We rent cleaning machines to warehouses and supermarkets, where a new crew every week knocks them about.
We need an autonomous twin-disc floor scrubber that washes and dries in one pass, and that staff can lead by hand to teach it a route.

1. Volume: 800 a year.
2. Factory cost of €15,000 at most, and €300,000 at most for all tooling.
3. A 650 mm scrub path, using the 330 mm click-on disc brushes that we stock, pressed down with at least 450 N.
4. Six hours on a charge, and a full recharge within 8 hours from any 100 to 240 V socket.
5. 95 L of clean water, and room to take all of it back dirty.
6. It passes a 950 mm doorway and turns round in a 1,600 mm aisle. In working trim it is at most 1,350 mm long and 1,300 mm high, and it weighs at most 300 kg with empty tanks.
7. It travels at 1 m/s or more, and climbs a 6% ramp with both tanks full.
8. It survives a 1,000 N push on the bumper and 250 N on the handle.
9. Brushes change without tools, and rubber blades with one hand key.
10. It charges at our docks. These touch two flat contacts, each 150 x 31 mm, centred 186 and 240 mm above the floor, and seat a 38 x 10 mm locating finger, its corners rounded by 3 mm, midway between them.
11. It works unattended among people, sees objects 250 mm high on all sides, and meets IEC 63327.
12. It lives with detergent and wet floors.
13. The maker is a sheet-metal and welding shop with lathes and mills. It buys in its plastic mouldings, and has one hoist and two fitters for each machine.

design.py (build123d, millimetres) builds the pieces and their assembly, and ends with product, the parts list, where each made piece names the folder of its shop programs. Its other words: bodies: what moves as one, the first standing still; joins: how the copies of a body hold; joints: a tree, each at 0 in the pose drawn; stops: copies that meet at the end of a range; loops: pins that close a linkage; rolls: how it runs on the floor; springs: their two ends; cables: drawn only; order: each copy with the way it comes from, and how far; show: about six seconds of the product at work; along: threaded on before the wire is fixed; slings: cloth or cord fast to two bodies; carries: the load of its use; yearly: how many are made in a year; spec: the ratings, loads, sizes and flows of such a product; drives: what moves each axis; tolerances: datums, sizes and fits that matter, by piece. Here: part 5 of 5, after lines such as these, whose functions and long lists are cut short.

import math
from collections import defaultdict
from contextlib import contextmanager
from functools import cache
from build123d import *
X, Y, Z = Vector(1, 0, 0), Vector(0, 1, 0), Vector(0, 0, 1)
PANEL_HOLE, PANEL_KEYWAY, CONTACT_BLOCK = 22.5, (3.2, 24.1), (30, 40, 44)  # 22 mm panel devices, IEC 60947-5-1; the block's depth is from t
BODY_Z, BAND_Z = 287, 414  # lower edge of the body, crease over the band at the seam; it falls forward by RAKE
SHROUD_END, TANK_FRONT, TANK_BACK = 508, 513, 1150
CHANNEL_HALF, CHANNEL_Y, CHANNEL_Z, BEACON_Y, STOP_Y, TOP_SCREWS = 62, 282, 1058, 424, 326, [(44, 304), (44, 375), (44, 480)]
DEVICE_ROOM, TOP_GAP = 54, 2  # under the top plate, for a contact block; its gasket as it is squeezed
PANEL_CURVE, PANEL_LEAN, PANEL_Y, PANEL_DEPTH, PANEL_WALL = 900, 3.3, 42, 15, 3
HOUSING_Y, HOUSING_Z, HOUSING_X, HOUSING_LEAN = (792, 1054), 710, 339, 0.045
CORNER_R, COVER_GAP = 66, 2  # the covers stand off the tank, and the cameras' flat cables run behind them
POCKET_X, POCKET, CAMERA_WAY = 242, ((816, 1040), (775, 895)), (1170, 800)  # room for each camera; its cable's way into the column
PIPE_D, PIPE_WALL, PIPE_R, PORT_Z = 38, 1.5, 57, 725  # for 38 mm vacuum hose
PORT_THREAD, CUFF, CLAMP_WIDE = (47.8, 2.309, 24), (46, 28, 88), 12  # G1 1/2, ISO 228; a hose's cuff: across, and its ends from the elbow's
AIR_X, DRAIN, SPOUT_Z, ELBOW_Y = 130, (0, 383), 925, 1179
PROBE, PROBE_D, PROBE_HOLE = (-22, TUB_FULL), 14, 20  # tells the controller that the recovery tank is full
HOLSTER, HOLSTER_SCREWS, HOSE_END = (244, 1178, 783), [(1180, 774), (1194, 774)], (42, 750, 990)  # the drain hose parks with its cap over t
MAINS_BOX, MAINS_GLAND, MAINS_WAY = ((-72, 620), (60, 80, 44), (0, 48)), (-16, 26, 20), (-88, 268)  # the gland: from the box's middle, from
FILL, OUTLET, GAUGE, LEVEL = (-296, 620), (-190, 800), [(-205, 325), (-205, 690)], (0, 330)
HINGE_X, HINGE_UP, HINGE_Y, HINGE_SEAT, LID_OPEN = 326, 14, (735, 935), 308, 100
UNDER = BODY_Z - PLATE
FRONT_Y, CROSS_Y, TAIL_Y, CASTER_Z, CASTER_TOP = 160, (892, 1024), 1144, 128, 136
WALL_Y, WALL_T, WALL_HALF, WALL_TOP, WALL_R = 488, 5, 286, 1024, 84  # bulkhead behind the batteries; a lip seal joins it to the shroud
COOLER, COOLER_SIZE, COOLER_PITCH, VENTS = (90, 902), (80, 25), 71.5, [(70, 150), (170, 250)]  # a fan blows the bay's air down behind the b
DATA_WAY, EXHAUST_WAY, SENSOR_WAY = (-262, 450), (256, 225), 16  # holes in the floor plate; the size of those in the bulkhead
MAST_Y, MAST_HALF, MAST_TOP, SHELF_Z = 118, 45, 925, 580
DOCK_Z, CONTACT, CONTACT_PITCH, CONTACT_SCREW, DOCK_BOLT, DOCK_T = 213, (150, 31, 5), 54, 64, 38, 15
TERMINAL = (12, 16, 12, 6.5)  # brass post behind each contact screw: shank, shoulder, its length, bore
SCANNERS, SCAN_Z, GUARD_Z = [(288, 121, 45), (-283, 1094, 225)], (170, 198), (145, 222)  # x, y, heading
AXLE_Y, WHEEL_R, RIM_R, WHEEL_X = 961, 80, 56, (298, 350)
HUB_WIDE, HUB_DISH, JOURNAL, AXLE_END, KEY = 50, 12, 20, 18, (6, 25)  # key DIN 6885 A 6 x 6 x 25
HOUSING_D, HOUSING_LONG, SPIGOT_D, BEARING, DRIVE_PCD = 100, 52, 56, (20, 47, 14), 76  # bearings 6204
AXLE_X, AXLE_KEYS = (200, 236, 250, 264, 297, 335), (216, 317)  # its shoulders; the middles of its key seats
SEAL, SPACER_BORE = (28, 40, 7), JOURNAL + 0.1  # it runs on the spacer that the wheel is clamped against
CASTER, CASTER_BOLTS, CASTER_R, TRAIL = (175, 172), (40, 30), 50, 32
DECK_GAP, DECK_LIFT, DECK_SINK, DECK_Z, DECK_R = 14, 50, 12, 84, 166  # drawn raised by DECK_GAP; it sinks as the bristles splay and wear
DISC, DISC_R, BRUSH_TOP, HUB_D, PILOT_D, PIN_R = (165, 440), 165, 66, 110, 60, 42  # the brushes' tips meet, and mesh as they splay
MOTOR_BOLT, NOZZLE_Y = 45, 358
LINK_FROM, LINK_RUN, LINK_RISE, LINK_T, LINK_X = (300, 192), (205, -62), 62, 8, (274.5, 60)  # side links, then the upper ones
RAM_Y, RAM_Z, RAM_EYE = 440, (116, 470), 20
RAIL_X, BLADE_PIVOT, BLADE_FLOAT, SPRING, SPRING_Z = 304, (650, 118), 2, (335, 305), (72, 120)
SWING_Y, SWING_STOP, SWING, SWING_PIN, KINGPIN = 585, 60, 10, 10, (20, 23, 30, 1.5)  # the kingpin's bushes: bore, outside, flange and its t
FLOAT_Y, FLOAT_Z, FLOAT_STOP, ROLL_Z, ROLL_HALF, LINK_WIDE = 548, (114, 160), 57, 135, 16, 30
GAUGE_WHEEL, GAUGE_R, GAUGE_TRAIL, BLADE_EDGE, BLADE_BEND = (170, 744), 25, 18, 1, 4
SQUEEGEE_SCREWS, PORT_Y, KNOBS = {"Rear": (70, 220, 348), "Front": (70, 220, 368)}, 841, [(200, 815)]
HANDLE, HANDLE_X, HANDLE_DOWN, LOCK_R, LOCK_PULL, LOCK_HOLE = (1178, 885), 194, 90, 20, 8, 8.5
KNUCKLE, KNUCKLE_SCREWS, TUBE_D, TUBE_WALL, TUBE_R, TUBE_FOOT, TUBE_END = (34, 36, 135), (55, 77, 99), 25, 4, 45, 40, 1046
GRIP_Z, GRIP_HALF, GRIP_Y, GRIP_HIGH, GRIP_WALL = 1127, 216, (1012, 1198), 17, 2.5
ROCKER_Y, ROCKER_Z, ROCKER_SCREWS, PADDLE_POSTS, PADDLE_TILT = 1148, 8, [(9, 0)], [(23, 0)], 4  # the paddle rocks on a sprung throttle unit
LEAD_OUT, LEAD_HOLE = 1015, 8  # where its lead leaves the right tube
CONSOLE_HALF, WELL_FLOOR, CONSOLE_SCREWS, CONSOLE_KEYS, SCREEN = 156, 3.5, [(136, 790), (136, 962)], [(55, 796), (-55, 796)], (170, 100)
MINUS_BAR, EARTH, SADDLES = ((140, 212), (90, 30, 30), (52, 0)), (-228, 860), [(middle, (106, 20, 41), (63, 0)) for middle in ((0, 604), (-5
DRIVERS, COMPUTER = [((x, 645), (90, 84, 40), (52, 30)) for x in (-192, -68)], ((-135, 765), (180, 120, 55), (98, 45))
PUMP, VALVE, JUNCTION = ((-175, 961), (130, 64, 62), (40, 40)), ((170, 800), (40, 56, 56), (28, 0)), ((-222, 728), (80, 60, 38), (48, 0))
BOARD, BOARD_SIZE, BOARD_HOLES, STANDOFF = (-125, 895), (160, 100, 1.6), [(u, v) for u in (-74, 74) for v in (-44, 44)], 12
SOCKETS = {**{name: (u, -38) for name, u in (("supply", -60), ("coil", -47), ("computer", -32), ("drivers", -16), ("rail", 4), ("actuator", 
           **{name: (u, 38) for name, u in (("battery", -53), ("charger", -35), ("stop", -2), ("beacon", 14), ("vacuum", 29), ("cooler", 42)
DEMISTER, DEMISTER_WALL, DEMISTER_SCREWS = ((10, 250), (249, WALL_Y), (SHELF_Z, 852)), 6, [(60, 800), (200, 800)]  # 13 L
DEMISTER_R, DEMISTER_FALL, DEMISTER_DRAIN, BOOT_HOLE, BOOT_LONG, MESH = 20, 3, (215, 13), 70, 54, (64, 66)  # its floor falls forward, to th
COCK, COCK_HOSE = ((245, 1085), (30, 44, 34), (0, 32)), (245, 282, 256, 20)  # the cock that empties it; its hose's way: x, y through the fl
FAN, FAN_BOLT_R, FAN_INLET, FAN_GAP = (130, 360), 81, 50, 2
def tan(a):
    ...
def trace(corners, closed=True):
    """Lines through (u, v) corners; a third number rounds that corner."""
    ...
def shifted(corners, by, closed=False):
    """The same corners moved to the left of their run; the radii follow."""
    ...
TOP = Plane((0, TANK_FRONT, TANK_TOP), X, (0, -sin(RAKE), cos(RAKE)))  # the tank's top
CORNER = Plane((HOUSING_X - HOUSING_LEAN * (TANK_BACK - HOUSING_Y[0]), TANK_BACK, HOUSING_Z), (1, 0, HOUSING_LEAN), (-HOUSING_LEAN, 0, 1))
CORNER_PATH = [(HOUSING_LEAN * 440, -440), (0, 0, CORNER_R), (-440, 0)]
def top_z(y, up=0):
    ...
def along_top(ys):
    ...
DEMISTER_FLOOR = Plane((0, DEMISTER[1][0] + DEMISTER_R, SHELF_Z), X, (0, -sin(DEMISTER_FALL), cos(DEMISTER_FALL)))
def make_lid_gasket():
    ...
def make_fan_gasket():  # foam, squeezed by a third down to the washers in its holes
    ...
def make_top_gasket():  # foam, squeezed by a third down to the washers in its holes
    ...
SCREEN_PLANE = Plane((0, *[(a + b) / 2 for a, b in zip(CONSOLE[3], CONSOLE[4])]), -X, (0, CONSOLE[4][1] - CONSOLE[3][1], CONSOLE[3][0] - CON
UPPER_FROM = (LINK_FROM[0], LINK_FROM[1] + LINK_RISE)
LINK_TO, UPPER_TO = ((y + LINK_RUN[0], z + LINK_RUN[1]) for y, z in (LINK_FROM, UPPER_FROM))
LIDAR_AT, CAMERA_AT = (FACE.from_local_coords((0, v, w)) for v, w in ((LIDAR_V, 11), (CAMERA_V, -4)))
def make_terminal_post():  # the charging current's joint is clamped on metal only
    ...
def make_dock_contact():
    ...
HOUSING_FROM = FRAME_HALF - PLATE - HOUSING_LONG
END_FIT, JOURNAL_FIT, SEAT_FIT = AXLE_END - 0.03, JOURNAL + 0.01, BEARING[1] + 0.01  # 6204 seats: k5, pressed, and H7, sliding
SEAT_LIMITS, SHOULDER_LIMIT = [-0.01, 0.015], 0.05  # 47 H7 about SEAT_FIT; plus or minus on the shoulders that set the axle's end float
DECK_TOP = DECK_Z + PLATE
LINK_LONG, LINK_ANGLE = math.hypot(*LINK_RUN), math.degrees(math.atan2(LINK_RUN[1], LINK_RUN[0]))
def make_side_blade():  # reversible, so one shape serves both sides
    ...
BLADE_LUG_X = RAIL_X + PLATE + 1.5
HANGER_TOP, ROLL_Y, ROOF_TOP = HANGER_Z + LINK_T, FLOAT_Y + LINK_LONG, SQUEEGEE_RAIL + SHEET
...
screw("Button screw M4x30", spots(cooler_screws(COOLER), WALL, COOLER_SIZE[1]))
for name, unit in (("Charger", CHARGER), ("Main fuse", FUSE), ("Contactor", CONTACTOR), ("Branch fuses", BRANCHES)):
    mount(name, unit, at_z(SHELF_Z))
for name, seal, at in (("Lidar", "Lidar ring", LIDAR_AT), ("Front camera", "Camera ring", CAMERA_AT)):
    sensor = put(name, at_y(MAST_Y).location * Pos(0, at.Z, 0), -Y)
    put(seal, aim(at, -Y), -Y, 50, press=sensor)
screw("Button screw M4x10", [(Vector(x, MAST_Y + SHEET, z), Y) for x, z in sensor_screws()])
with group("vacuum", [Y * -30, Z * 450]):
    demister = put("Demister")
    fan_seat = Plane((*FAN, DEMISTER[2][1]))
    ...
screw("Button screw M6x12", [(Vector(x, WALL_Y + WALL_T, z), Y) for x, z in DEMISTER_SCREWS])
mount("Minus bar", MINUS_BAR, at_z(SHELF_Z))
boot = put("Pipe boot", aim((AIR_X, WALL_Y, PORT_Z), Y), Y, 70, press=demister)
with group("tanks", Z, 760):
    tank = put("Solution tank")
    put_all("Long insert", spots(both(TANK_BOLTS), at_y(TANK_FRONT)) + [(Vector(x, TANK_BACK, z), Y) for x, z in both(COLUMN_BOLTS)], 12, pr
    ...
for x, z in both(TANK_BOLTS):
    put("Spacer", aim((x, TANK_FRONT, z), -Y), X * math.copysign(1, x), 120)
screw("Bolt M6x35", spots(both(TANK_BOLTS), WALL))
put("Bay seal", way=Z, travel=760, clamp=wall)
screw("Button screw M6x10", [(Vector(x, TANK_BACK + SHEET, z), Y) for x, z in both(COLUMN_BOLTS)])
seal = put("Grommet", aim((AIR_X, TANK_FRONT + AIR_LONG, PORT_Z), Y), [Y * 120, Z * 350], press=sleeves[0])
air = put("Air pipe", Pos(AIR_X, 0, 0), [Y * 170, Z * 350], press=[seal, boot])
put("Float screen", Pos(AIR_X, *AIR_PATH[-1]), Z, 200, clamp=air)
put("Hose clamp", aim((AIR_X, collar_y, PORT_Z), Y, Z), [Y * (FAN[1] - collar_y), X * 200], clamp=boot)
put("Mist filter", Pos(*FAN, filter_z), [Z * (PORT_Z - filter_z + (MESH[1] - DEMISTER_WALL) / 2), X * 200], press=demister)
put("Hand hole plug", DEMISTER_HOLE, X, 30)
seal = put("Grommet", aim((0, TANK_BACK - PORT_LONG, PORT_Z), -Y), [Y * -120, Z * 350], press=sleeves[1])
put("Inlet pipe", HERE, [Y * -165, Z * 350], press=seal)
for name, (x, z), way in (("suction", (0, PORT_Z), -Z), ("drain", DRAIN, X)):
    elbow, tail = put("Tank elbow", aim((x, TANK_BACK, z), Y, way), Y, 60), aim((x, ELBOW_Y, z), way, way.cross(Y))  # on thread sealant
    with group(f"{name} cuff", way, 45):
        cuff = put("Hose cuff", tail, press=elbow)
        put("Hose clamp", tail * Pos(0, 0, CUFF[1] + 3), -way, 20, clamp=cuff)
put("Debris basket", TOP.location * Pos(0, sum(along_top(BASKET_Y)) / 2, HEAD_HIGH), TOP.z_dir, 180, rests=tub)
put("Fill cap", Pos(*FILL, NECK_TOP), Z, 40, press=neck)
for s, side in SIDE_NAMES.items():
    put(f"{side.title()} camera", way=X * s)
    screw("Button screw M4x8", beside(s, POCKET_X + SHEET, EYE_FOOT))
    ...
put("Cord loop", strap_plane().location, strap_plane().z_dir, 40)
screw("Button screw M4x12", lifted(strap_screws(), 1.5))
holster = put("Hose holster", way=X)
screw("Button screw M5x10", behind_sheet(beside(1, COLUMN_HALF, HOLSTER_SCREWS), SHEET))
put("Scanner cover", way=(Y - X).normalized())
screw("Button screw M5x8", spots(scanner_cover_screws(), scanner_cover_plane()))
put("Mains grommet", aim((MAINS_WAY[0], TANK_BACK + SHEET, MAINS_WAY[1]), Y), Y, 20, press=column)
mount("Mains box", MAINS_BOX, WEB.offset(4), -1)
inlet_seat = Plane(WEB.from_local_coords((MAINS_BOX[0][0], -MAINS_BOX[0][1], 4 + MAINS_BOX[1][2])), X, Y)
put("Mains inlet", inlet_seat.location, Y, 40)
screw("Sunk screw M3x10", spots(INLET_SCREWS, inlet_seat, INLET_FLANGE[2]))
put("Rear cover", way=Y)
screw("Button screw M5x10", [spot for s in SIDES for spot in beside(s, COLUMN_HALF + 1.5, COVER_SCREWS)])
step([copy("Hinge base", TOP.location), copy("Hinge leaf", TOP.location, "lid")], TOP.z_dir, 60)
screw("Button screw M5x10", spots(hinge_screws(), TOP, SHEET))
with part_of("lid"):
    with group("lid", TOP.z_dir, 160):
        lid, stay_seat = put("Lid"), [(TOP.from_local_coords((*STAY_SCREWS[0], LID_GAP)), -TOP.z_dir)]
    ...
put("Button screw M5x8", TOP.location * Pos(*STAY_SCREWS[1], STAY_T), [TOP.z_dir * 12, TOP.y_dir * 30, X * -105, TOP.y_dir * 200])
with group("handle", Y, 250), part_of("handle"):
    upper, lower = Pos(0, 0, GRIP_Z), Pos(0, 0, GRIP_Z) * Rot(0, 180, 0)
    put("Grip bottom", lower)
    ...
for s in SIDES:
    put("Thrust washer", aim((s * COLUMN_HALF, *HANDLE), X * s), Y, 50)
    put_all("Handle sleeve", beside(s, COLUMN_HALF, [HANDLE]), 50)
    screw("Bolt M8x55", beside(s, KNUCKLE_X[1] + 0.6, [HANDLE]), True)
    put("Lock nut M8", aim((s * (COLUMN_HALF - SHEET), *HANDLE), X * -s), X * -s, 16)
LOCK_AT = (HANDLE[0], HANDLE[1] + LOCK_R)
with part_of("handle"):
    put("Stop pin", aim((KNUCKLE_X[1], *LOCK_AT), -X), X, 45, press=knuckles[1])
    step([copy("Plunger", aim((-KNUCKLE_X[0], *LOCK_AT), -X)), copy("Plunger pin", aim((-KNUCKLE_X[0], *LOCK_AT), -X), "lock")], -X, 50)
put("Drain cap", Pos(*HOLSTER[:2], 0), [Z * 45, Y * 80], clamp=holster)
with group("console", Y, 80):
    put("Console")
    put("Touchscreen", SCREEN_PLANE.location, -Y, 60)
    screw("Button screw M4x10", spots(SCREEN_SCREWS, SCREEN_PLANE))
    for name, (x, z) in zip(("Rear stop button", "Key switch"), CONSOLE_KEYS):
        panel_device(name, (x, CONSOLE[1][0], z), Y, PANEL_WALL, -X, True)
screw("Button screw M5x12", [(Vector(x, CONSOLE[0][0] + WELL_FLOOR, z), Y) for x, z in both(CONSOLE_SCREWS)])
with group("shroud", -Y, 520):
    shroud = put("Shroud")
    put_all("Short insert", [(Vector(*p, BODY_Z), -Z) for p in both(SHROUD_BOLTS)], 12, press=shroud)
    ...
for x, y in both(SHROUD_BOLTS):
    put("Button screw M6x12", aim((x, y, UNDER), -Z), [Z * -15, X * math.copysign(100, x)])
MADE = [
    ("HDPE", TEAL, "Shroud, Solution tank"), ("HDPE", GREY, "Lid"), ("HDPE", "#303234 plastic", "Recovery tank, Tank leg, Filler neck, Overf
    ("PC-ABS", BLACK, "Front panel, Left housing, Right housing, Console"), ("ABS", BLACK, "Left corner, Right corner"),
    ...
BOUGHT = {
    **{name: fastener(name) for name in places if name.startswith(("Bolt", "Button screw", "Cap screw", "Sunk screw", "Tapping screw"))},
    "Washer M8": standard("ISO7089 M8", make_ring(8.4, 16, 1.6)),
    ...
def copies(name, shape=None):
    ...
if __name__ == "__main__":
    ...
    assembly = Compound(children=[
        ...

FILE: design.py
        *copies("Side blade", make_side_blade()),  # Side blade
        *copies("Rear blade", make_rear_blade()),  # Rear blade
        *copies("Front blade", make_front_blade()),  # Front blade
        *copies("Lid gasket", make_lid_gasket()),  # Lid gasket
        *copies("Fan gasket", make_fan_gasket()),  # Fan gasket
        *copies("Top gasket", make_top_gasket()),  # Top gasket
        *copies("Dock contact", make_dock_contact()),  # Dock contact
        *copies("Terminal post", make_terminal_post()),  # Terminal post
        *copies("Controller board", make_controller_board()),  # Controller board
        *copies("Button screw M5x8"),  # Button screw M5x8
        *copies("Sunk screw M5x12"),  # Sunk screw M5x12
        *copies("Sunk screw M3x10"),  # Sunk screw M3x10
        *copies("Bolt M8x70"),  # Bolt M8x70
        *copies("Bolt M8x80"),  # Bolt M8x80
        *copies("Cap screw M8x20"),  # Cap screw M8x20
        *copies("Bolt M8x12"),  # Bolt M8x12
        *copies("Bolt M8x30"),  # Bolt M8x30
        *copies("Bolt M8x16"),  # Bolt M8x16
        *copies("Bolt M6x16"),  # Bolt M6x16
        *copies("Button screw M6x16"),  # Button screw M6x16
        *copies("Bolt M8x50"),  # Bolt M8x50
        *copies("Bolt M10x45"),  # Bolt M10x45
        *copies("Bolt M10x25"),  # Bolt M10x25
        *copies("Bolt M8x20"),  # Bolt M8x20
        *copies("Bolt M8x60"),  # Bolt M8x60
        *copies("Bolt M6x10"),  # Bolt M6x10
        *copies("Cap screw M6x30"),  # Cap screw M6x30
        *copies("Button screw M5x10"),  # Button screw M5x10
        *copies("Bolt M8x35"),  # Bolt M8x35
        *copies("Bolt M6x12"),  # Bolt M6x12
        *copies("Cap screw M3x6"),  # Cap screw M3x6
        *copies("Button screw M4x10"),  # Button screw M4x10
        *copies("Button screw M6x12"),  # Button screw M6x12
        *copies("Bolt M6x35"),  # Bolt M6x35
        *copies("Button screw M6x10"),  # Button screw M6x10
        *copies("Button screw M4x8"),  # Button screw M4x8
        *copies("Button screw M4x6"),  # Button screw M4x6
        *copies("Button screw M4x30"),  # Button screw M4x30
        *copies("Button screw M4x12"),  # Button screw M4x12
        *copies("Tapping screw 3.5x13"),  # Tapping screw 3.5x13
        *copies("Bolt M8x55"),  # Bolt M8x55
        *copies("Button screw M5x12"),  # Button screw M5x12
        *copies("Tapping screw 4.2x16"),  # Tapping screw 4.2x16
        *copies("Washer M8"),  # Washer M8
        *copies("Washer M6"),  # Washer M6
        *copies("Lock nut M6"),  # Lock nut M6
        *copies("Lock nut M8"),  # Lock nut M8
        *copies("Lock nut M10"),  # Lock nut M10
        *copies("Weld nut M5"),  # Weld nut M5
        *copies("Weld nut M6"),  # Weld nut M6
        *copies("Weld nut M8"),  # Weld nut M8
        *copies("Contact screw"),  # Contact screw
        *copies("Earth screw"),  # Earth screw
        *copies("Jack screw"),  # Jack screw
        *copies("Jack nut"),  # Jack nut
        *copies("Terminal nut"),  # Terminal nut
        *copies("Charge lug"),  # Charge lug
        *copies("Washer M5"),  # Washer M5
        *copies("Nut M8"),  # Nut M8
        *copies("Earth lug"),  # Earth lug
        *copies("Stop pin"),  # Stop pin
        *copies("Swing pin"),  # Swing pin
        *copies("Float pin"),  # Float pin
        *copies("Drive pin"),  # Drive pin
        *copies("Magnet"),  # Magnet
        *copies("Long insert"),  # Long insert
        *copies("Short insert"),  # Short insert
        *copies("Insert M5"),  # Insert M5
        *copies("Lid insert"),  # Lid insert
        *copies("Insert M4"),  # Insert M4
        *copies("Bearing inner"),  # Bearing inner
        *copies("Bearing outer"),  # Bearing outer
        *copies("Large washer"),  # Large washer
        *copies("Cover washer"),  # Cover washer
        *copies("Fan washer"),  # Fan washer
        *copies("Thrust washer"),  # Thrust washer
        *copies("Bush"),  # Bush
        *copies("Kingpin bush"),  # Kingpin bush
        *copies("Shaft seal"),  # Shaft seal
        *copies("Key"),  # Key
        *copies("Grommet"),  # Grommet
        *copies("Pipe boot"),  # Pipe boot
        *copies("Mains grommet"),  # Mains grommet
        *copies("Hole plug"),  # Hole plug
        *copies("Probe grommet"),  # Probe grommet
        *copies("Wall grommet"),  # Wall grommet
        *copies("Tube grommet"),  # Tube grommet
        *copies("Lidar ring"),  # Lidar ring
        *copies("Camera ring"),  # Camera ring
        *copies("Bay seal"),  # Bay seal
        *copies("Hose bush"),  # Hose bush
        *copies("Drain grommet"),  # Drain grommet
        *copies("Lid stay"),  # Lid stay
        *copies("Drive motor"),  # Drive motor
        *copies("Drive output"),  # Drive output
        *copies("Caster top"),  # Caster top
        *copies("Caster fork"),  # Caster fork
        *copies("Caster wheel"),  # Caster wheel
        *copies("Gauge stem"),  # Gauge stem
        *copies("Gauge fork"),  # Gauge fork
        *copies("Gauge wheel"),  # Gauge wheel
        *copies("Brush motor"),  # Brush motor
        *copies("Brush shaft"),  # Brush shaft
        *copies("Disc brush"),  # Disc brush
        *copies("Actuator"),  # Actuator
        *copies("Actuator rod"),  # Actuator rod
        *copies("Bristle skirt"),  # Bristle skirt
        *copies("Blade knob"),  # Blade knob
        *copies("Squeegee knob"),  # Squeegee knob
        *copies("Pull handle"),  # Pull handle
        *copies("Nozzle"),  # Nozzle
        *copies("Gauge nipple"),  # Gauge nipple
        *copies("Drain valve"),  # Drain valve
        *copies("Tank boss"),  # Tank boss
        *copies("Drain cap"),  # Drain cap
        *copies("Hose holster"),  # Hose holster
        *copies("Full probe"),  # Full probe
        *copies("Cable saddle"),  # Cable saddle
        *copies("Outlet strainer"),  # Outlet strainer
        *copies("Level sensor"),  # Level sensor
        *copies("Hose elbow"),  # Hose elbow
        *copies("Tank elbow"),  # Tank elbow
        *copies("Hose cuff"),  # Hose cuff
        *copies("Hose clamp"),  # Hose clamp
        *copies("Hand hole"),  # Hand hole
        *copies("Hand hole plug"),  # Hand hole plug
        *copies("Tank drain"),  # Tank drain
        *copies("Drain cock"),  # Drain cock
        *copies("Mist filter"),  # Mist filter
        *copies("Float screen"),  # Float screen
        *copies("Fill cap"),  # Fill cap
        *copies("Vacuum fan"),  # Vacuum fan
        *copies("Cooling fan"),  # Cooling fan
        *copies("Solution pump"),  # Solution pump
        *copies("Solenoid valve"),  # Solenoid valve
        *copies("Junction box"),  # Junction box
        *copies("Battery"),  # Battery
        *copies("Charger"),  # Charger
        *copies("Contactor"),  # Contactor
        *copies("Main fuse"),  # Main fuse
        *copies("Branch fuses"),  # Branch fuses
        *copies("Minus bar"),  # Minus bar
        *copies("Mains inlet"),  # Mains inlet
        *copies("Mains box"),  # Mains box
        *copies("Traction driver"),  # Traction driver
        *copies("Brush driver"),  # Brush driver
        *copies("Navigation computer"),  # Navigation computer
        *copies("Standoff"),  # Standoff
        *copies("Lidar"),  # Lidar
        *copies("Front camera"),  # Front camera
        *copies("Left camera"),  # Left camera
        *copies("Right camera"),  # Right camera
        *copies("Floor scanner"),  # Floor scanner
        *copies("Touchscreen"),  # Touchscreen
        *copies("Stop button"),  # Stop button
        *copies("Rear stop button"),  # Rear stop button
        *copies("Contact block"),  # Contact block
        *copies("Throttle"),  # Throttle
        *copies("Throttle rocker"),  # Throttle rocker
        *copies("Key switch"),  # Key switch
        *copies("Beacon"),  # Beacon
        *copies("Panel nut"),  # Panel nut
        *copies("Hinge base"),  # Hinge base
        *copies("Hinge leaf"),  # Hinge leaf
        *copies("Plunger"),  # Plunger
        *copies("Plunger pin"),  # Plunger pin
    ])


def hinge(name, on, moves, at, axis, **more):
    return {"name": name, "type": "hinge", "on": on, "moves": moves, "at": list(at), "axis": list(axis), **more}


def ram_long(rise):
    """The actuator's length with the deck so far above where it is drawn."""
    return math.hypot(math.sqrt(LINK_LONG ** 2 - (LINK_RUN[1] + rise) ** 2) - LINK_RUN[0], RAM_Z[1] - RAM_Z[0] - rise)


def turn_to(reach, high, limit):
    """How far a lever turns until its point (reach, high) lies only limit from a line through its pivot."""
    return round(math.degrees(math.atan2(high, reach) - math.asin(limit / math.hypot(reach, high))), 2)


FLOAT = turn_to(FLOAT_STOP, FLOAT_PIN[1] - FLOAT_Z[0], LINK_WIDE / 2 + 4)  # 29 mm. New brushes land with 9 mm of it left downward, for dips; worn ones with 8 mm left upward
ROLL = turn_to(ROLL_HALF, ROLL_Z - HANGER_TOP, ROLL_Z - ROLL_BLOCK_Z[0])
AFLOAT = round(math.degrees(math.asin((DECK_GAP - BLADE_EDGE) / LINK_LONG)), 2)
RAISED, LANDED, SUNK = (round(ram_long(rise) - ram_long(0), 1) for rise in (DECK_LIFT, -DECK_GAP, -DECK_GAP - DECK_SINK))
joints, loops, drives, stops, springs = [], [], [], [], []
for k, (s, side) in enumerate(SIDE_NAMES.items(), 1):
    joints += [
        hinge(f"{side} wheel", "frame", f"{side} wheel", (s * WHEEL_X[0], AXLE_Y, WHEEL_R), X),
        hinge(f"{side} swivel", "frame", f"{side} fork", (s * CASTER[0], CASTER[1], 116), Z),
        hinge(f"{side} caster", f"{side} fork", f"{side} caster", (s * CASTER[0], CASTER[1] + TRAIL, CASTER_R), X),
        hinge(f"{side} link", "frame", f"{side} link", (s * (LINK_X[0] + LINK_T / 2), *LINK_FROM), X),
        hinge(f"{side} upper link", "frame", f"{side} upper link", (s * (LINK_X[1] + LINK_T / 2), *UPPER_FROM), X)]
    loops.append({"between": [f"{side} upper link", "deck"], "at": [s * (LINK_X[1] + LINK_T / 2), *UPPER_TO], "axis": list(X)})
    drives += [{"joint": f"{side} wheel", "by": [f"Drive motor-{k}", f"Drive output-{k}"], "rated": 18, "peak": 42, "speed": 860, "brake": True},
               {"joint": f"{side} disc", "by": [f"Brush motor-{k}", f"Brush shaft-{k}"], "rated": 14, "peak": 25, "speed": 1320}]
joints.append(hinge("deck level", "left link", "deck", (LINK_X[0] + LINK_T / 2, *LINK_TO), X))
for k, (s, side) in enumerate(SIDE_NAMES.items(), 1):
    joints += [hinge(f"{side} disc", "deck", f"{side} disc", (s * DISC[0], DISC[1], DECK_TOP), Z * s),
               hinge(f"{side} blade", "deck", f"{side} blade", (s * (BLADE_LUG_X + LINK_T / 2), *BLADE_PIVOT), -X, range=[0, BLADE_FLOAT])]
    springs.append({"copy": f"Blade spring-{k}", "from": [f"{side} blade", [s * SPRING[0], SPRING[1], SPRING_Z[0]]], "to": ["deck", [s * SPRING[0], SPRING[1], SPRING_Z[1]]]})
    bodies["deck"].remove(f"Blade spring-{k}")
    bodies[f"{side} blade"].append(f"Blade spring-{k}")

joints += [
    hinge("actuator swing", "frame", "actuator", (0, RAM_Y, RAM_Z[1]), X),
    {"name": "deck lift", "type": "slide", "on": "actuator", "moves": "ram", "at": [0, RAM_Y, 260], "axis": [0, 0, -1], "range": [RAISED, SUNK]},
    hinge("squeegee swing", "deck", "swing block", (0, SWING_Y, SWING_Z[0] + 8), Z, range=[-SWING, SWING]),
    *[hinge(name if k else "squeegee float", "swing block", name, (s * (FLOAT_X + LINK_T / 2), FLOAT_Y, z), X, **({} if k else {"range": [0, FLOAT]})) for k, (name, s, z) in enumerate(FLOAT_LINKS)],
    hinge("squeegee level", FLOAT_LINKS[0][0], "roll block", (FLOAT_X + LINK_T / 2, ROLL_Y, FLOAT_Z[0]), X),
    hinge("squeegee roll", "roll block", "squeegee", (0, ROLL_Y + FLOAT_X + LINK_T / 2, ROLL_Z), Y, range=[-ROLL, ROLL], after={"deck lift": RAISED}, holds_by="load"),
    *[joint for s, side in SIDE_NAMES.items() for joint in (
        hinge(f"{side} gauge swivel", "squeegee", f"{side} gauge fork", (s * GAUGE_WHEEL[0], GAUGE_WHEEL[1], 68), Z),
        hinge(f"{side} gauge wheel", f"{side} gauge fork", f"{side} gauge wheel", (s * GAUGE_WHEEL[0], GAUGE_WHEEL[1] + GAUGE_TRAIL, GAUGE_Z), X))],
    hinge("handle", "frame", "handle", (HANDLE_X, *HANDLE), -X, range=[0, HANDLE_DOWN], after={"handle lock": LOCK_PULL}, holds_by=["Plunger pin-1", "Rear column-1"]),
    hinge("paddle", "handle", "paddle", (0, ROCKER_Y, GRIP_Z + GRIP_HIGH + ROCKER_Z), X, range=[-PADDLE_TILT, PADDLE_TILT], holds_by="hand"),
    {"name": "handle lock", "type": "slide", "on": "handle", "moves": "lock", "at": [-HANDLE_X, *LOCK_AT], "axis": [-1, 0, 0], "range": [0, LOCK_PULL]},
    hinge("lid", "frame", "lid", TOP.from_local_coords((HINGE_X, sum(along_top(HINGE_Y)) / 2, HINGE_UP)), TOP.y_dir, range=[0, LID_OPEN], after={"handle lock": LOCK_PULL, "handle": HANDLE_DOWN})]
loops += [{"between": ["right link", "deck"], "at": [-LINK_X[0] - LINK_T / 2, *LINK_TO], "axis": list(X)}, {"between": ["ram", "deck"], "at": [0, RAM_Y, RAM_Z[0]], "axis": list(X)}]
loops += [{"between": [name, "roll block"], "at": [s * (FLOAT_X + LINK_T / 2), ROLL_Y, z], "axis": list(X)} for name, s, z in FLOAT_LINKS[1:]]
stops += [{"joint": "squeegee float", "at": at, "between": [bodies[FLOAT_LINKS[k][0]][0], "Float pin-1"]} for at, k in ((0, 1), (FLOAT, 0))]
drives.append({"joint": "deck lift", "by": ["Actuator-1", "Actuator rod-1"], "rated": 1500, "peak": 1500, "speed": 15, "brake": True})
stops += [{"joint": "handle", "at": at, "between": ["Stop pin-1", "Rear column-1"]} for at in (0, HANDLE_DOWN)] + [{"joint": "lid", "at": 0, "between": ["Lid gasket-1", "Recovery tank-1"]}]


def cable(d, *points, finish="black rubber", deck=0, other="deck"):
    """A lead along its points; the last few may ride on the deck, or on another body."""
    way = [Vector(*p) for p in points]
    along_it = [((way[k] - way[k - 1]).normalized() if k else Vector()) + ((way[k + 1] - way[k]).normalized() if k < len(way) - 1 else Vector()) for k in range(len(way))]
    return {"d": d, "finish": finish, "through": [[other if k >= len(way) - deck else "frame", list(p), [round(v, 3) for v in t.normalized()]] for k, (p, t) in enumerate(zip(way, along_it))]}


def laid(d, *corners, finish="black rubber", deck=0, other="deck"):
    """A lead that runs straight between corners and bends round them by over three diameters, or by a corner's fourth number; the last few corners may ride on another body."""
    way, through = [Vector(*c[:3]) for c in map(tuple, corners)], []
    runs = [(b - a).normalized() for a, b in zip(way, way[1:])]
    for k, (p, a, b) in enumerate(zip(way, runs[:1] + runs, runs + runs[-1:])):
        back = (*corners[k], 3.2 * d)[3] * tan(a.get_angle(b) / 2)
        for point, run in ((p - a * back, a), (p + b * back, b))[:1 + (back > 0.01)]:
            through.append([other if k >= len(way) - deck else "frame", [round(v, 2) for v in point], [round(v, 3) for v in run]])
    return {"d": d, "finish": finish, "through": through}


def plug(name, y, up=0):
    """A socket on the controller board, and the corner straight in front of it."""
    u, v = SOCKETS[name]
    return [(BOARD[0] + u, out, BOARD[1] + v + up) for out in (WALL_Y - STANDOFF - BOARD_SIZE[2] - 10, y)]


def data_lead(down, z, lane):
    """From the computer's flank down through the floor, and along a lane under it to the rear."""
    return [(COMPUTER[0][0] - COMPUTER[1][0] / 2, down[1], z), (*down, z), (*down, DATA_Z), (down[0], 545 + 2 * (down[0] - DATA_WAY[0]) * -1, DATA_Z), (lane, 670 - lane / 2, DATA_Z), (lane, 1060, DATA_Z)]


def spur(y, lane, end=1060):
    """From the junction box into a lane under the data leads."""
    return [(JUNCTION[0][0] + JUNCTION[1][0] / 2, y, SPUR_Z), (-150, y, SPUR_Z), (lane, y + 70, SPUR_Z), (lane, end, SPUR_Z)]


def riser(x, layer, y=1166):
    """Through the column's web, and up inside it."""
    return [(x, 1125, layer + 4), (x, y, layer + 4)]


def on_screen(x, v):
    """A socket on the touchscreen's back."""
    return SCREEN_PLANE.from_local_coords((-x, v, -17))


# Rails: 25.6 V from the two batteries through the 125 A main fuse and the contactor to the branch fuses: traction 60 A, brushes 60 A, vacuum fan 30 A, motor rail of the controller board 7.5 A.
# Control rail, 25.6 V, 4 A: from the fuse holder's 10 A tap through the board's key relay, so with the key off nothing draws current. The board makes 5 V, 1 A and 3.3 V from it.
# Traction driver, 2 x 35 A: each drive motor by its own 13 mm hybrid cable (3 x 4 mm2, brake pair, screened encoder set). Brush driver, 2 x 35 A: each brush motor by its own 12 mm cable (2 x 6 mm2).
# Motor rail: actuator (H-bridge, 3.2 A), and behind a 2.5 A fuse, by the trunk and the junction box, pump and valve.
# Controller board: run and speed lines of the vacuum fan (19 A, own driver), beacon; deck potentiometer, level sensor, full probe, throttle; CAN to computer, both drivers, both batteries and charger.
# No two of its sockets are alike. The cooling fan is fed through a diode each from the control rail and from the charger's fan output, so it runs with the key on and during every charge.
# Stop circuit, two channels through both buttons: one feeds the contactor's coil, the other the drivers' enable inputs. Either button cuts wheels, brushes, deck lift, fan and pump, and the brakes fall in.
# The charger's inhibit relay lies in the coil's channel, and is open while mains is on the inlet.
# Navigation computer: lidar, both floor scanners and the touchscreen by Ethernet, three cameras by USB; each has its own lead from the computer, which carries its power too.
# Charger: the mains inlet, by the fuse in its sealed box, or the dock contacts in, 29 V 35 A out to the 50 A tap; the contacts are dead until the dock is recognised. Mains earth goes to a lug on the frame.
# Returns go to the minus bar; the other leads carry their own. Laser-cut cable ways have edge trim, and the leads and hoses clips, which are left off
RED, GREEN, CLEAR_HOSE, GREY_HOSE = "#a3201c rubber", "#4f9a2a rubber", "clear", "#3b3c3f rubber"
MOTOR_Y, MOTOR_Z, DATA_Z, SPUR_Z = 474, 252, 264, 254  # the motor cables' plane behind the right battery; the layers under the floor
MAINS_OUT = tuple(inlet_seat.from_local_coords((MAINS_GLAND[0], MAINS_BOX[1][1] / 2 + MAINS_GLAND[2], MAINS_GLAND[1] - MAINS_BOX[1][2])))
TRAP_OUT = DEMISTER_FLOOR.from_local_coords((*DEMISTER_DRAIN, -20))
behind_covers = (CORNER.offset(100) * trace(shifted([(HOUSING_LEAN * 100, -100), CORNER_PATH[1], (-136, 0)], PANEL_WALL + COVER_GAP / 2), False)).positions([k / 24 for k in range(24, -1, -1)])
camera_lead = [(150, 1157, 720), (163, 1170, 760), (163, *CAMERA_WAY), (179, *CAMERA_WAY), (178, 1146, 806), *behind_covers[2:], (300, 1040, 822), (284, 1032, 838), (282, 1018, 846)]
cables = [
    # Power
    cable(10, (138, 224, 539), (132, 222, 550), (95, 217, 556), (50, 212, 562), (32, 212, 600), (16, 230, 670), (-30, 330, 690), (-76, 376, 660), (-83, 380, 614), finish=RED),  # left battery to fuse
    cable(10, (-138, 224, 539), (-132, 222, 550), (-80, 215, 556), (-15, 206, 560), (6, 206, 600), (-2, 225, 690), (-50, 320, 710), (-93, 370, 670), (-98, 378, 614), finish=RED),  # right battery to fuse
    laid(8, (-114, 312, 650), (-114, 312, 680), (-114, 374, 680), (-114, 374, 614), finish=RED),  # charger to its tap
    laid(10, (-88, 416, 614), (-88, 416, 680), (-156, 416, 680), (-156, 416, 646), finish=RED),  # fuse to contactor
    laid(10, (-150, 382, 646), (-150, 382, 680), (-218, 382, 680), (-218, 382, 620), finish=RED),  # contactor to branch fuses
    laid(8, (-230, 420, 620), (-230, 420, 655), (-230, 448, 655), finish=RED),  # traction driver
    laid(8, (-200, 400, 620), (-200, 400, 698), (-110, 400, 698), (-56, 404, 676), (-56, 448, 676), finish=RED),  # brush driver
    laid(7, (-202, 368, 620), (-202, 368, 760), (-40, 360, 950), (84, 360, 950), finish=RED),  # vacuum fan
    laid(5, *plug("rail", 412), (-121, 412, 790), (-212, 412, 750), (-212, 412, 620), finish=RED),  # motor rail of the board
    laid(4, *plug("supply", 422), (-185, 422, 745), (-116, 389, 720), (-116, 389, 614), finish=RED),  # control rail
    cable(10, (152, 232, 539), (146, 236, 552), (95, 234, 558), (66, 232, 568), (63, 228, 605), (84, 218, 630), (104, 214, 610)),  # left battery to minus bar
    cable(10, (-152, 232, 539), (-146, 236, 552), (-70, 232, 566), (-20, 190, 566), (40, 196, 562), (58, 202, 590), (76, 204, 636), (104, 206, 632), (116, 208, 610)),  # right battery to minus bar
    laid(8, (128, 216, 610), (128, 216, 680), (10, 226, 726), (-90, 340, 736), (-198, 392, 728), (-202, 424, 672), (-202, 448, 672)),  # return of the traction driver
    laid(8, (140, 210, 610), (140, 210, 700), (10, 214, 742), (-22, 340, 742), (-30, 412, 676), (-30, 448, 676)),  # return of the brush driver
    laid(7, (176, 218, 610), (176, 218, 730), (80, 236, 800), (80, 250, 950), (106, 321, 950)),  # return of the vacuum fan
    cable(8, (152, 204, 610), (144, 196, 660), (40, 192, 690), (-40, 204, 680), (-62, 214, 650)),  # return of the charger
    laid(4, *plug("supply", 384, 5), (-185, 384, 800), (-40, 260, 755), (40, 200, 755), (164, 200, 720), (164, 206, 610)),  # return of the controller board
    laid(8, MAINS_OUT, (*MAINS_OUT[:2], MAINS_WAY[1]), (MAINS_WAY[0], 1122, MAINS_WAY[1]), (41, 1060, 246), (41, 880, 256), (41, 830, 270), (41, 430, 270), (41, 430, 330), (36, 240, 545), (34, 234, 640),
         (-30, 256, 640)),  # mains, three cores: down inside the column, through its web and under the floor to the charger
    cable(3, (-215, 345, 630), (-226, 356, 640), (-242, 400, 710), (-242, 425, 825), (-232, 460, 848), (EARTH[0], WALL_Y - 1, EARTH[1] - 5), finish=GREEN),  # earth of the frame
    *[laid(6, (s * (CONTACT_SCREW - 5), FRONT_Y + TERMINAL[2], z), (s * 7, 205, z), (s * 7, 205, 330), (14 + s * 6, 228, 540), (14 + s * 6, 230, 622), (-30, 236 + s * 10, 622), finish=hue)
      for s, z, hue in ((1, DOCK_Z + CONTACT_PITCH / 2, RED), (-1, DOCK_Z - CONTACT_PITCH / 2, "black rubber"))],  # dock contacts to charger
    # Motors; the brush cables' bends give the slack for the lift
    *[laid(13, (x, MOTOR_Y, 603), (x, MOTOR_Y, z), (lane, MOTOR_Y, z - 116), (lane, MOTOR_Y, MOTOR_Z), (lane, 868, MOTOR_Z), (s * 114, AXLE_Y, 186), (s * 114, AXLE_Y, WHEEL_R + 56))
      for s, x, z, lane in ((1, -180, 480, -13), (-1, -204, 466, -28))],  # drive motors, with brakes and encoders
    *[laid(12, *way, (way[-1][0], 745, MOTOR_Z), (s * DISC[0], 745, 160), (s * DISC[0], 673, 160), deck=2)
      for s, way in ((1, [(-62, MOTOR_Y, 603), (-62, MOTOR_Y, 440), (26, MOTOR_Y, 380), (26, MOTOR_Y, MOTOR_Z)]), (-1, [(-84, 466, 603), (-84, 466, 574), (-42, 450, 532), (-42, 450, MOTOR_Z)]))],  # brush motors
    laid(6, *plug("actuator", 416), (-103, 416, 822), (-44, 386, 730), (-44, 386, 500), (-14, 392, 460), (-14, 392, 428)),  # actuator, with its potentiometer
    # Controller board
    laid(4, *plug("coil", 422), (-172, 422, 646)),  # contactor's coil
    laid(5, *plug("computer", 415), (-157, 415, 808), (-157, 433, 808)),  # supply and CAN to the computer
    laid(4, *plug("drivers", 428), (-141, 428, 720), (-160, 430, 695), (-160, 430, 672), (-160, 448, 672)),  # CAN and enable to the traction driver
    laid(4, (-147, 462, 660), (-113, 462, 660)),  # and on to the brush driver
    laid(4, *plug("battery", 370), (-258, 370, 900), (-258, 224, 640), (-258, 224, 533), (-160, 224, 533)),  # CAN to the right battery
    laid(4, (-116, 213, 533), (116, 213, 533)),  # and on to the left one
    laid(5, *plug("charger", 310), (-160, 310, 650)),  # inhibit relay, fan output and CAN of the charger
    laid(4, *plug("vacuum", 412), (20, 412, 968), (90, 383, 968)),  # run and speed lines of the vacuum fan
    laid(3, *plug("cooler", 430), (-12, 430, 920), (-12, 474, 920), (COOLER[0] - COOLER_SIZE[0] / 2, 474, 920)),  # cooling fan
    laid(4, *plug("levels", 448, 2), (PROBE[0], 448, PROBE[1]), (PROBE[0], TANK_FRONT - 13, PROBE[1])),  # full probe
    laid(4, *plug("levels", 440, -2), (-60, 440, 870), (-22, 428, 830), (-22, 428, 560), (0, 482.5, 515), (0, 482.5, LEVEL[1]), (0, TANK_FRONT - 14, LEVEL[1])),  # level sensor
    # These two hang in service loops, and are plugged in with the shroud drawn 520 mm forward
    laid(5, *plug("beacon", 290), (-111, 290, 800), (-111, 190, 800), (-111, 190, 985), (0, BEACON_Y, 1005), (0, BEACON_Y, CHANNEL_Z + TOP_GAP - 21)),
    laid(6, *plug("stop", 280), (-127, 280, 790), (-127, 180, 790), (-127, 180, 1005), (-60, STOP_Y, 1028), (-CONTACT_BLOCK[0] / 2, STOP_Y, 1028)),
    laid(10, *plug("trunk", 398), (DATA_WAY[0], 398, 857), (DATA_WAY[0], 440, 720), (DATA_WAY[0], 440, 250), (-245, JUNCTION[0][1] - JUNCTION[1][1] / 2, 254)),  # trunk, 14 cores, to the junction box
    laid(4, *spur(748, -94, 945), (-110, 945, SPUR_Z)),  # pump
    laid(4, (-182, 704, 277), (-150, 704, 278), (165, 704, 278), (165, 750, 262), (165, 772, 262)),  # valve
    laid(4, *spur(728, -78), *riser(-118, SPUR_Z), (-118, 1166, 690), (-102, 1166, 730), (-102, 1166, CONSOLE_KEYS[1][1]), (CONSOLE_KEYS[1][0] - CONTACT_BLOCK[0] / 2, 1166, CONSOLE_KEYS[1][1])),  # key switch
    laid(6, *spur(718, -69), *riser(-110, SPUR_Z), (-110, 1166, 680), (-92, 1164, 725), (-92, 1158, 760), (-92, 1158, 842), (CONSOLE_KEYS[0][0], 1166, 842), (CONSOLE_KEYS[0][0], 1166, CONSOLE_KEYS[0][1] + CONTACT_BLOCK[1] / 2)),  # rear stop button
    laid(4, *spur(738, -86), *riser(-136, SPUR_Z), (-136, 1166, 620), (-136, 1194, 620), (-136, 1194, 480), (-164, 1158, 480), (-164, 1158, 985), (-164, 1150, LEAD_OUT), (-HANDLE_X, 1150, LEAD_OUT), (-HANDLE_X, HANDLE[0], LEAD_OUT),
         (-HANDLE_X, HANDLE[0], GRIP_Z, TUBE_R), (-HANDLE_X, 1019.5, GRIP_Z), (0, 1019.5, GRIP_Z), (0, ROCKER_Y, GRIP_Z), (0, ROCKER_Y, GRIP_Z + GRIP_HIGH), deck=7, other="handle"),  # throttle; the fold in the column pays out as the handle goes down
    # Navigation computer
    cable(6, (-70, 434, 790), (-68, 380, 792), (-30, 230, 786), (0, 160, LIDAR_AT.Z), (0, MAST_Y, LIDAR_AT.Z)),  # lidar
    cable(4, (-90, 434, 810), (-86, 380, 818), (-30, 230, 872), (0, 160, CAMERA_AT.Z), (0, MAST_Y, CAMERA_AT.Z)),  # front camera
    laid(6, (-54, 433, 770), (-54, 380, 770), (-5, 240, 770), (110, 150, 770), (228, 121, 640), (228, 121, 258), (250, 121, 258)),  # front scanner
    laid(6, *data_lead((-271, 451), 770, -94)[:-1], (-94, 1045, DATA_Z), (-190, SCANNERS[1][1], DATA_Z), (SCANNERS[1][0] + 38, SCANNERS[1][1], DATA_Z)),  # rear scanner
    laid(6, *data_lead((-260, 452), 745, -80), *riser(-126, DATA_Z), (-126, 1166, 700), (-114, 1166, 735), (-114, 1166, 820), (-76, 1156, 860), (-70, 1156, on_screen(-70, -10).Z), on_screen(-70, -10)),  # touchscreen
    *[laid(1.5, *data_lead(down, z, lane), *riser(s * 150, DATA_Z, 1157), *[(s * x, *rest) for x, *rest in camera_lead]) for s, down, z, lane in ((1, (-254, 460), 720, -74), (-1, (-266, 461), 790, -87))],  # side cameras, by flat cables
    # Solution: strainer, pump, valve, discs
    cable(10, (*OUTLET, BODY_Z - 60), (OUTLET[0], 812, 208), (OUTLET[0], 850, 212), (OUTLET[0], 885, 240), (OUTLET[0], 929, 242), finish=CLEAR_HOSE),
    cable(10, (-110, 970, 236), (-70, 975, 236), (120, 975, 238), (180, 950, 240), (190, 895, 240), (182, 855, 244), (176, 828, 246), finish=CLEAR_HOSE),
    *[cable(8, (170 + s * 8, 772, 240), *way, (side_x, 620, 232), (side_x, 420, 190), (s * DISC[0] + (side_x - s * DISC[0]) / 2, 352, 165), (s * DISC[0], NOZZLE_Y - 2, 135), (s * DISC[0], NOZZLE_Y, DECK_TOP + 20), finish=CLEAR_HOSE, deck=4)
      for s, way, side_x in ((1, [(210, 735, 236)], 245), (-1, [(150, 725, 246), (100, 694, 240), (0, 685, 238), (-75, 672, 237)], -98))],
    cable(12, (GAUGE[0][0], TANK_BACK + 20, GAUGE[0][1]), (GAUGE[0][0], 1186, 362), (GAUGE[0][0], 1180, 500), (GAUGE[1][0], 1186, 653), (GAUGE[1][0], TANK_BACK + 20, GAUGE[1][1]), finish=CLEAR_HOSE),  # level hose
    # Dirty water: squeegee to inlet pipe, the drain hose, and the demister's drain to its cock under the tail; the fan blows out through the floor, away from the dock contacts
    laid(42, (0, ELBOW_Y, PORT_Z - CUFF[2]), (0, ELBOW_Y, 610), (-50, ELBOW_Y, 460), (-50, ELBOW_Y, 145, 126), (0, 960, 145), (0, PORT_Y + 40, PORT_PATH[1][1] + ELBOW_RISE), finish=GREY_HOSE, deck=1, other="squeegee"),
    laid(38, (DRAIN[0] + CUFF[2], ELBOW_Y, DRAIN[1]), (*HOLSTER[:2], DRAIN[1]), (*HOLSTER[:2], HOSE_END[1] + 25), finish=GREY_HOSE),
    laid(12, TRAP_OUT, TRAP_OUT - Z * 15, (*COCK_HOSE[:2], 514), COCK_HOSE[:3], (COCK_HOSE[0], 480, COCK_HOSE[2]), (218, 600, COCK_HOSE[2]), (218, 700, COCK_HOSE[2]), (COCK_HOSE[0], 840, COCK_HOSE[2]),
         (COCK[0][0], COCK[0][1] - COCK[1][1] / 2, COCK_HOSE[2]), finish=CLEAR_HOSE),

    laid(38, (FAN[0], FAN[1] - 95, DEMISTER[2][1] + FAN_GAP + 48), (FAN[0], 160, DEMISTER[2][1] + FAN_GAP + 48, 70), (270, 222, 690), (271, 225, 540), (*EXHAUST_WAY, 420), (*EXHAUST_WAY, UNDER), finish=GREY_HOSE)]

product = {
    "name": "Autonomous floor scrubber",
    "yearly": 800,
    "pieces": {**{name: {"folder": name.lower().replace(" ", "_"), "material": material, "finish": finish} for material, finish, names in MADE for name in names.split(", ")},
               **{name: entry for name, (_, entry) in BOUGHT.items()}},
    "bodies": bodies, "joins": joins, "joints": joints, "loops": loops, "stops": stops, "springs": springs, "drives": drives, "cables": cables, "order": benches[0],
    "rolls": {"along": [0, -1, 0], "wheels": [["left wheel", "Tyre-1"], ["right wheel", "Tyre-2"], ["left caster", "Caster wheel-1"], ["right caster", "Caster wheel-2"]]},
    "tolerances": {"Axle housing": {"general": "ISO 2768-mK", "datums": [[HOUSING_D / 2 - 5, 0, HOUSING_FROM], [SEAT_FIT / 2, 0, AXLE_X[2]]],
                                    "features": [{"at": [SEAT_FIT / 2, 0, AXLE_X[2]], "size": SEAT_LIMITS, "ra": 1.6}, {"at": [SEAL[1] / 2 + 2, 0, AXLE_X[3] + BEARING[2]], "place": SHOULDER_LIMIT}]},
                   "Axle": {"general": "ISO 2768-mK", "datums": [[JOURNAL / 2 + 1, 0, AXLE_X[2]], [JOURNAL_FIT / 2, 0, AXLE_X[2] - BEARING[2] / 2]],
                            "features": [{"at": [JOURNAL / 2 + 1, 0, AXLE_X[3]], "place": SHOULDER_LIMIT}]}},
    "slings": [["Lid stay-1", "frame", "lid"]],
    "carries": [{"on": [f"{tank} tank-1"], "newtons": 930} for tank in ("Solution", "Recovery")],
    "show": [{"move": {"deck lift": RAISED}, "seconds": 0.8},
             {"move": {"deck lift": LANDED, "squeegee float": AFLOAT, "left disc": 360, "right disc": 360}, "seconds": 1},
             {"light": True, "move": {"roll": 500, "left disc": 1800, "right disc": 1800, "squeegee swing": SWING - 2}, "seconds": 1.5, "steady": True},
             {"move": {"roll": 1000, "left disc": 3240, "right disc": 3240, "squeegee swing": 2 - SWING}, "seconds": 1.5, "steady": True},
             {"move": {"deck lift": RAISED, "squeegee float": 0, "squeegee swing": 0, "handle lock": LOCK_PULL}, "seconds": 0.7},
             {"move": {"handle": HANDLE_DOWN, "paddle": PADDLE_TILT}, "seconds": 0.7},
             {"move": {"lid": LID_OPEN}, "seconds": 0.9}],
    # 6 hours are the quiet mode's: fan turned down to 200 W, brushes at light pressure 340 W, travel 100 W, all else 125 W. With the fan at full speed it runs 4.4 hours
    "spec": {"size": [835, 1215, 1170], "grams": 264000, "volts": 25.6, "watts": 770, "run_hours": 6,
             "loads": [{"joint": "handle", "newtons": 250}, {"on": "Bumper-1", "newtons": 1000, "way": [0, 1, 0]}],
             # The air comes from the squeegee and the water goes on to the discs, both through hoses
             "flows": [{"of": "air", "in": [0, ELBOW_Y, PORT_Z - CUFF[2] + 6], "out": [FAN[0], FAN[1] - 90, DEMISTER[2][1] + FAN_GAP + 48], "bore": 8},
                       {"of": "water", "in": [*FILL, top_z(FILL[1]) - 20], "out": [*OUTLET, BODY_Z - 55], "bore": 8}]},
}
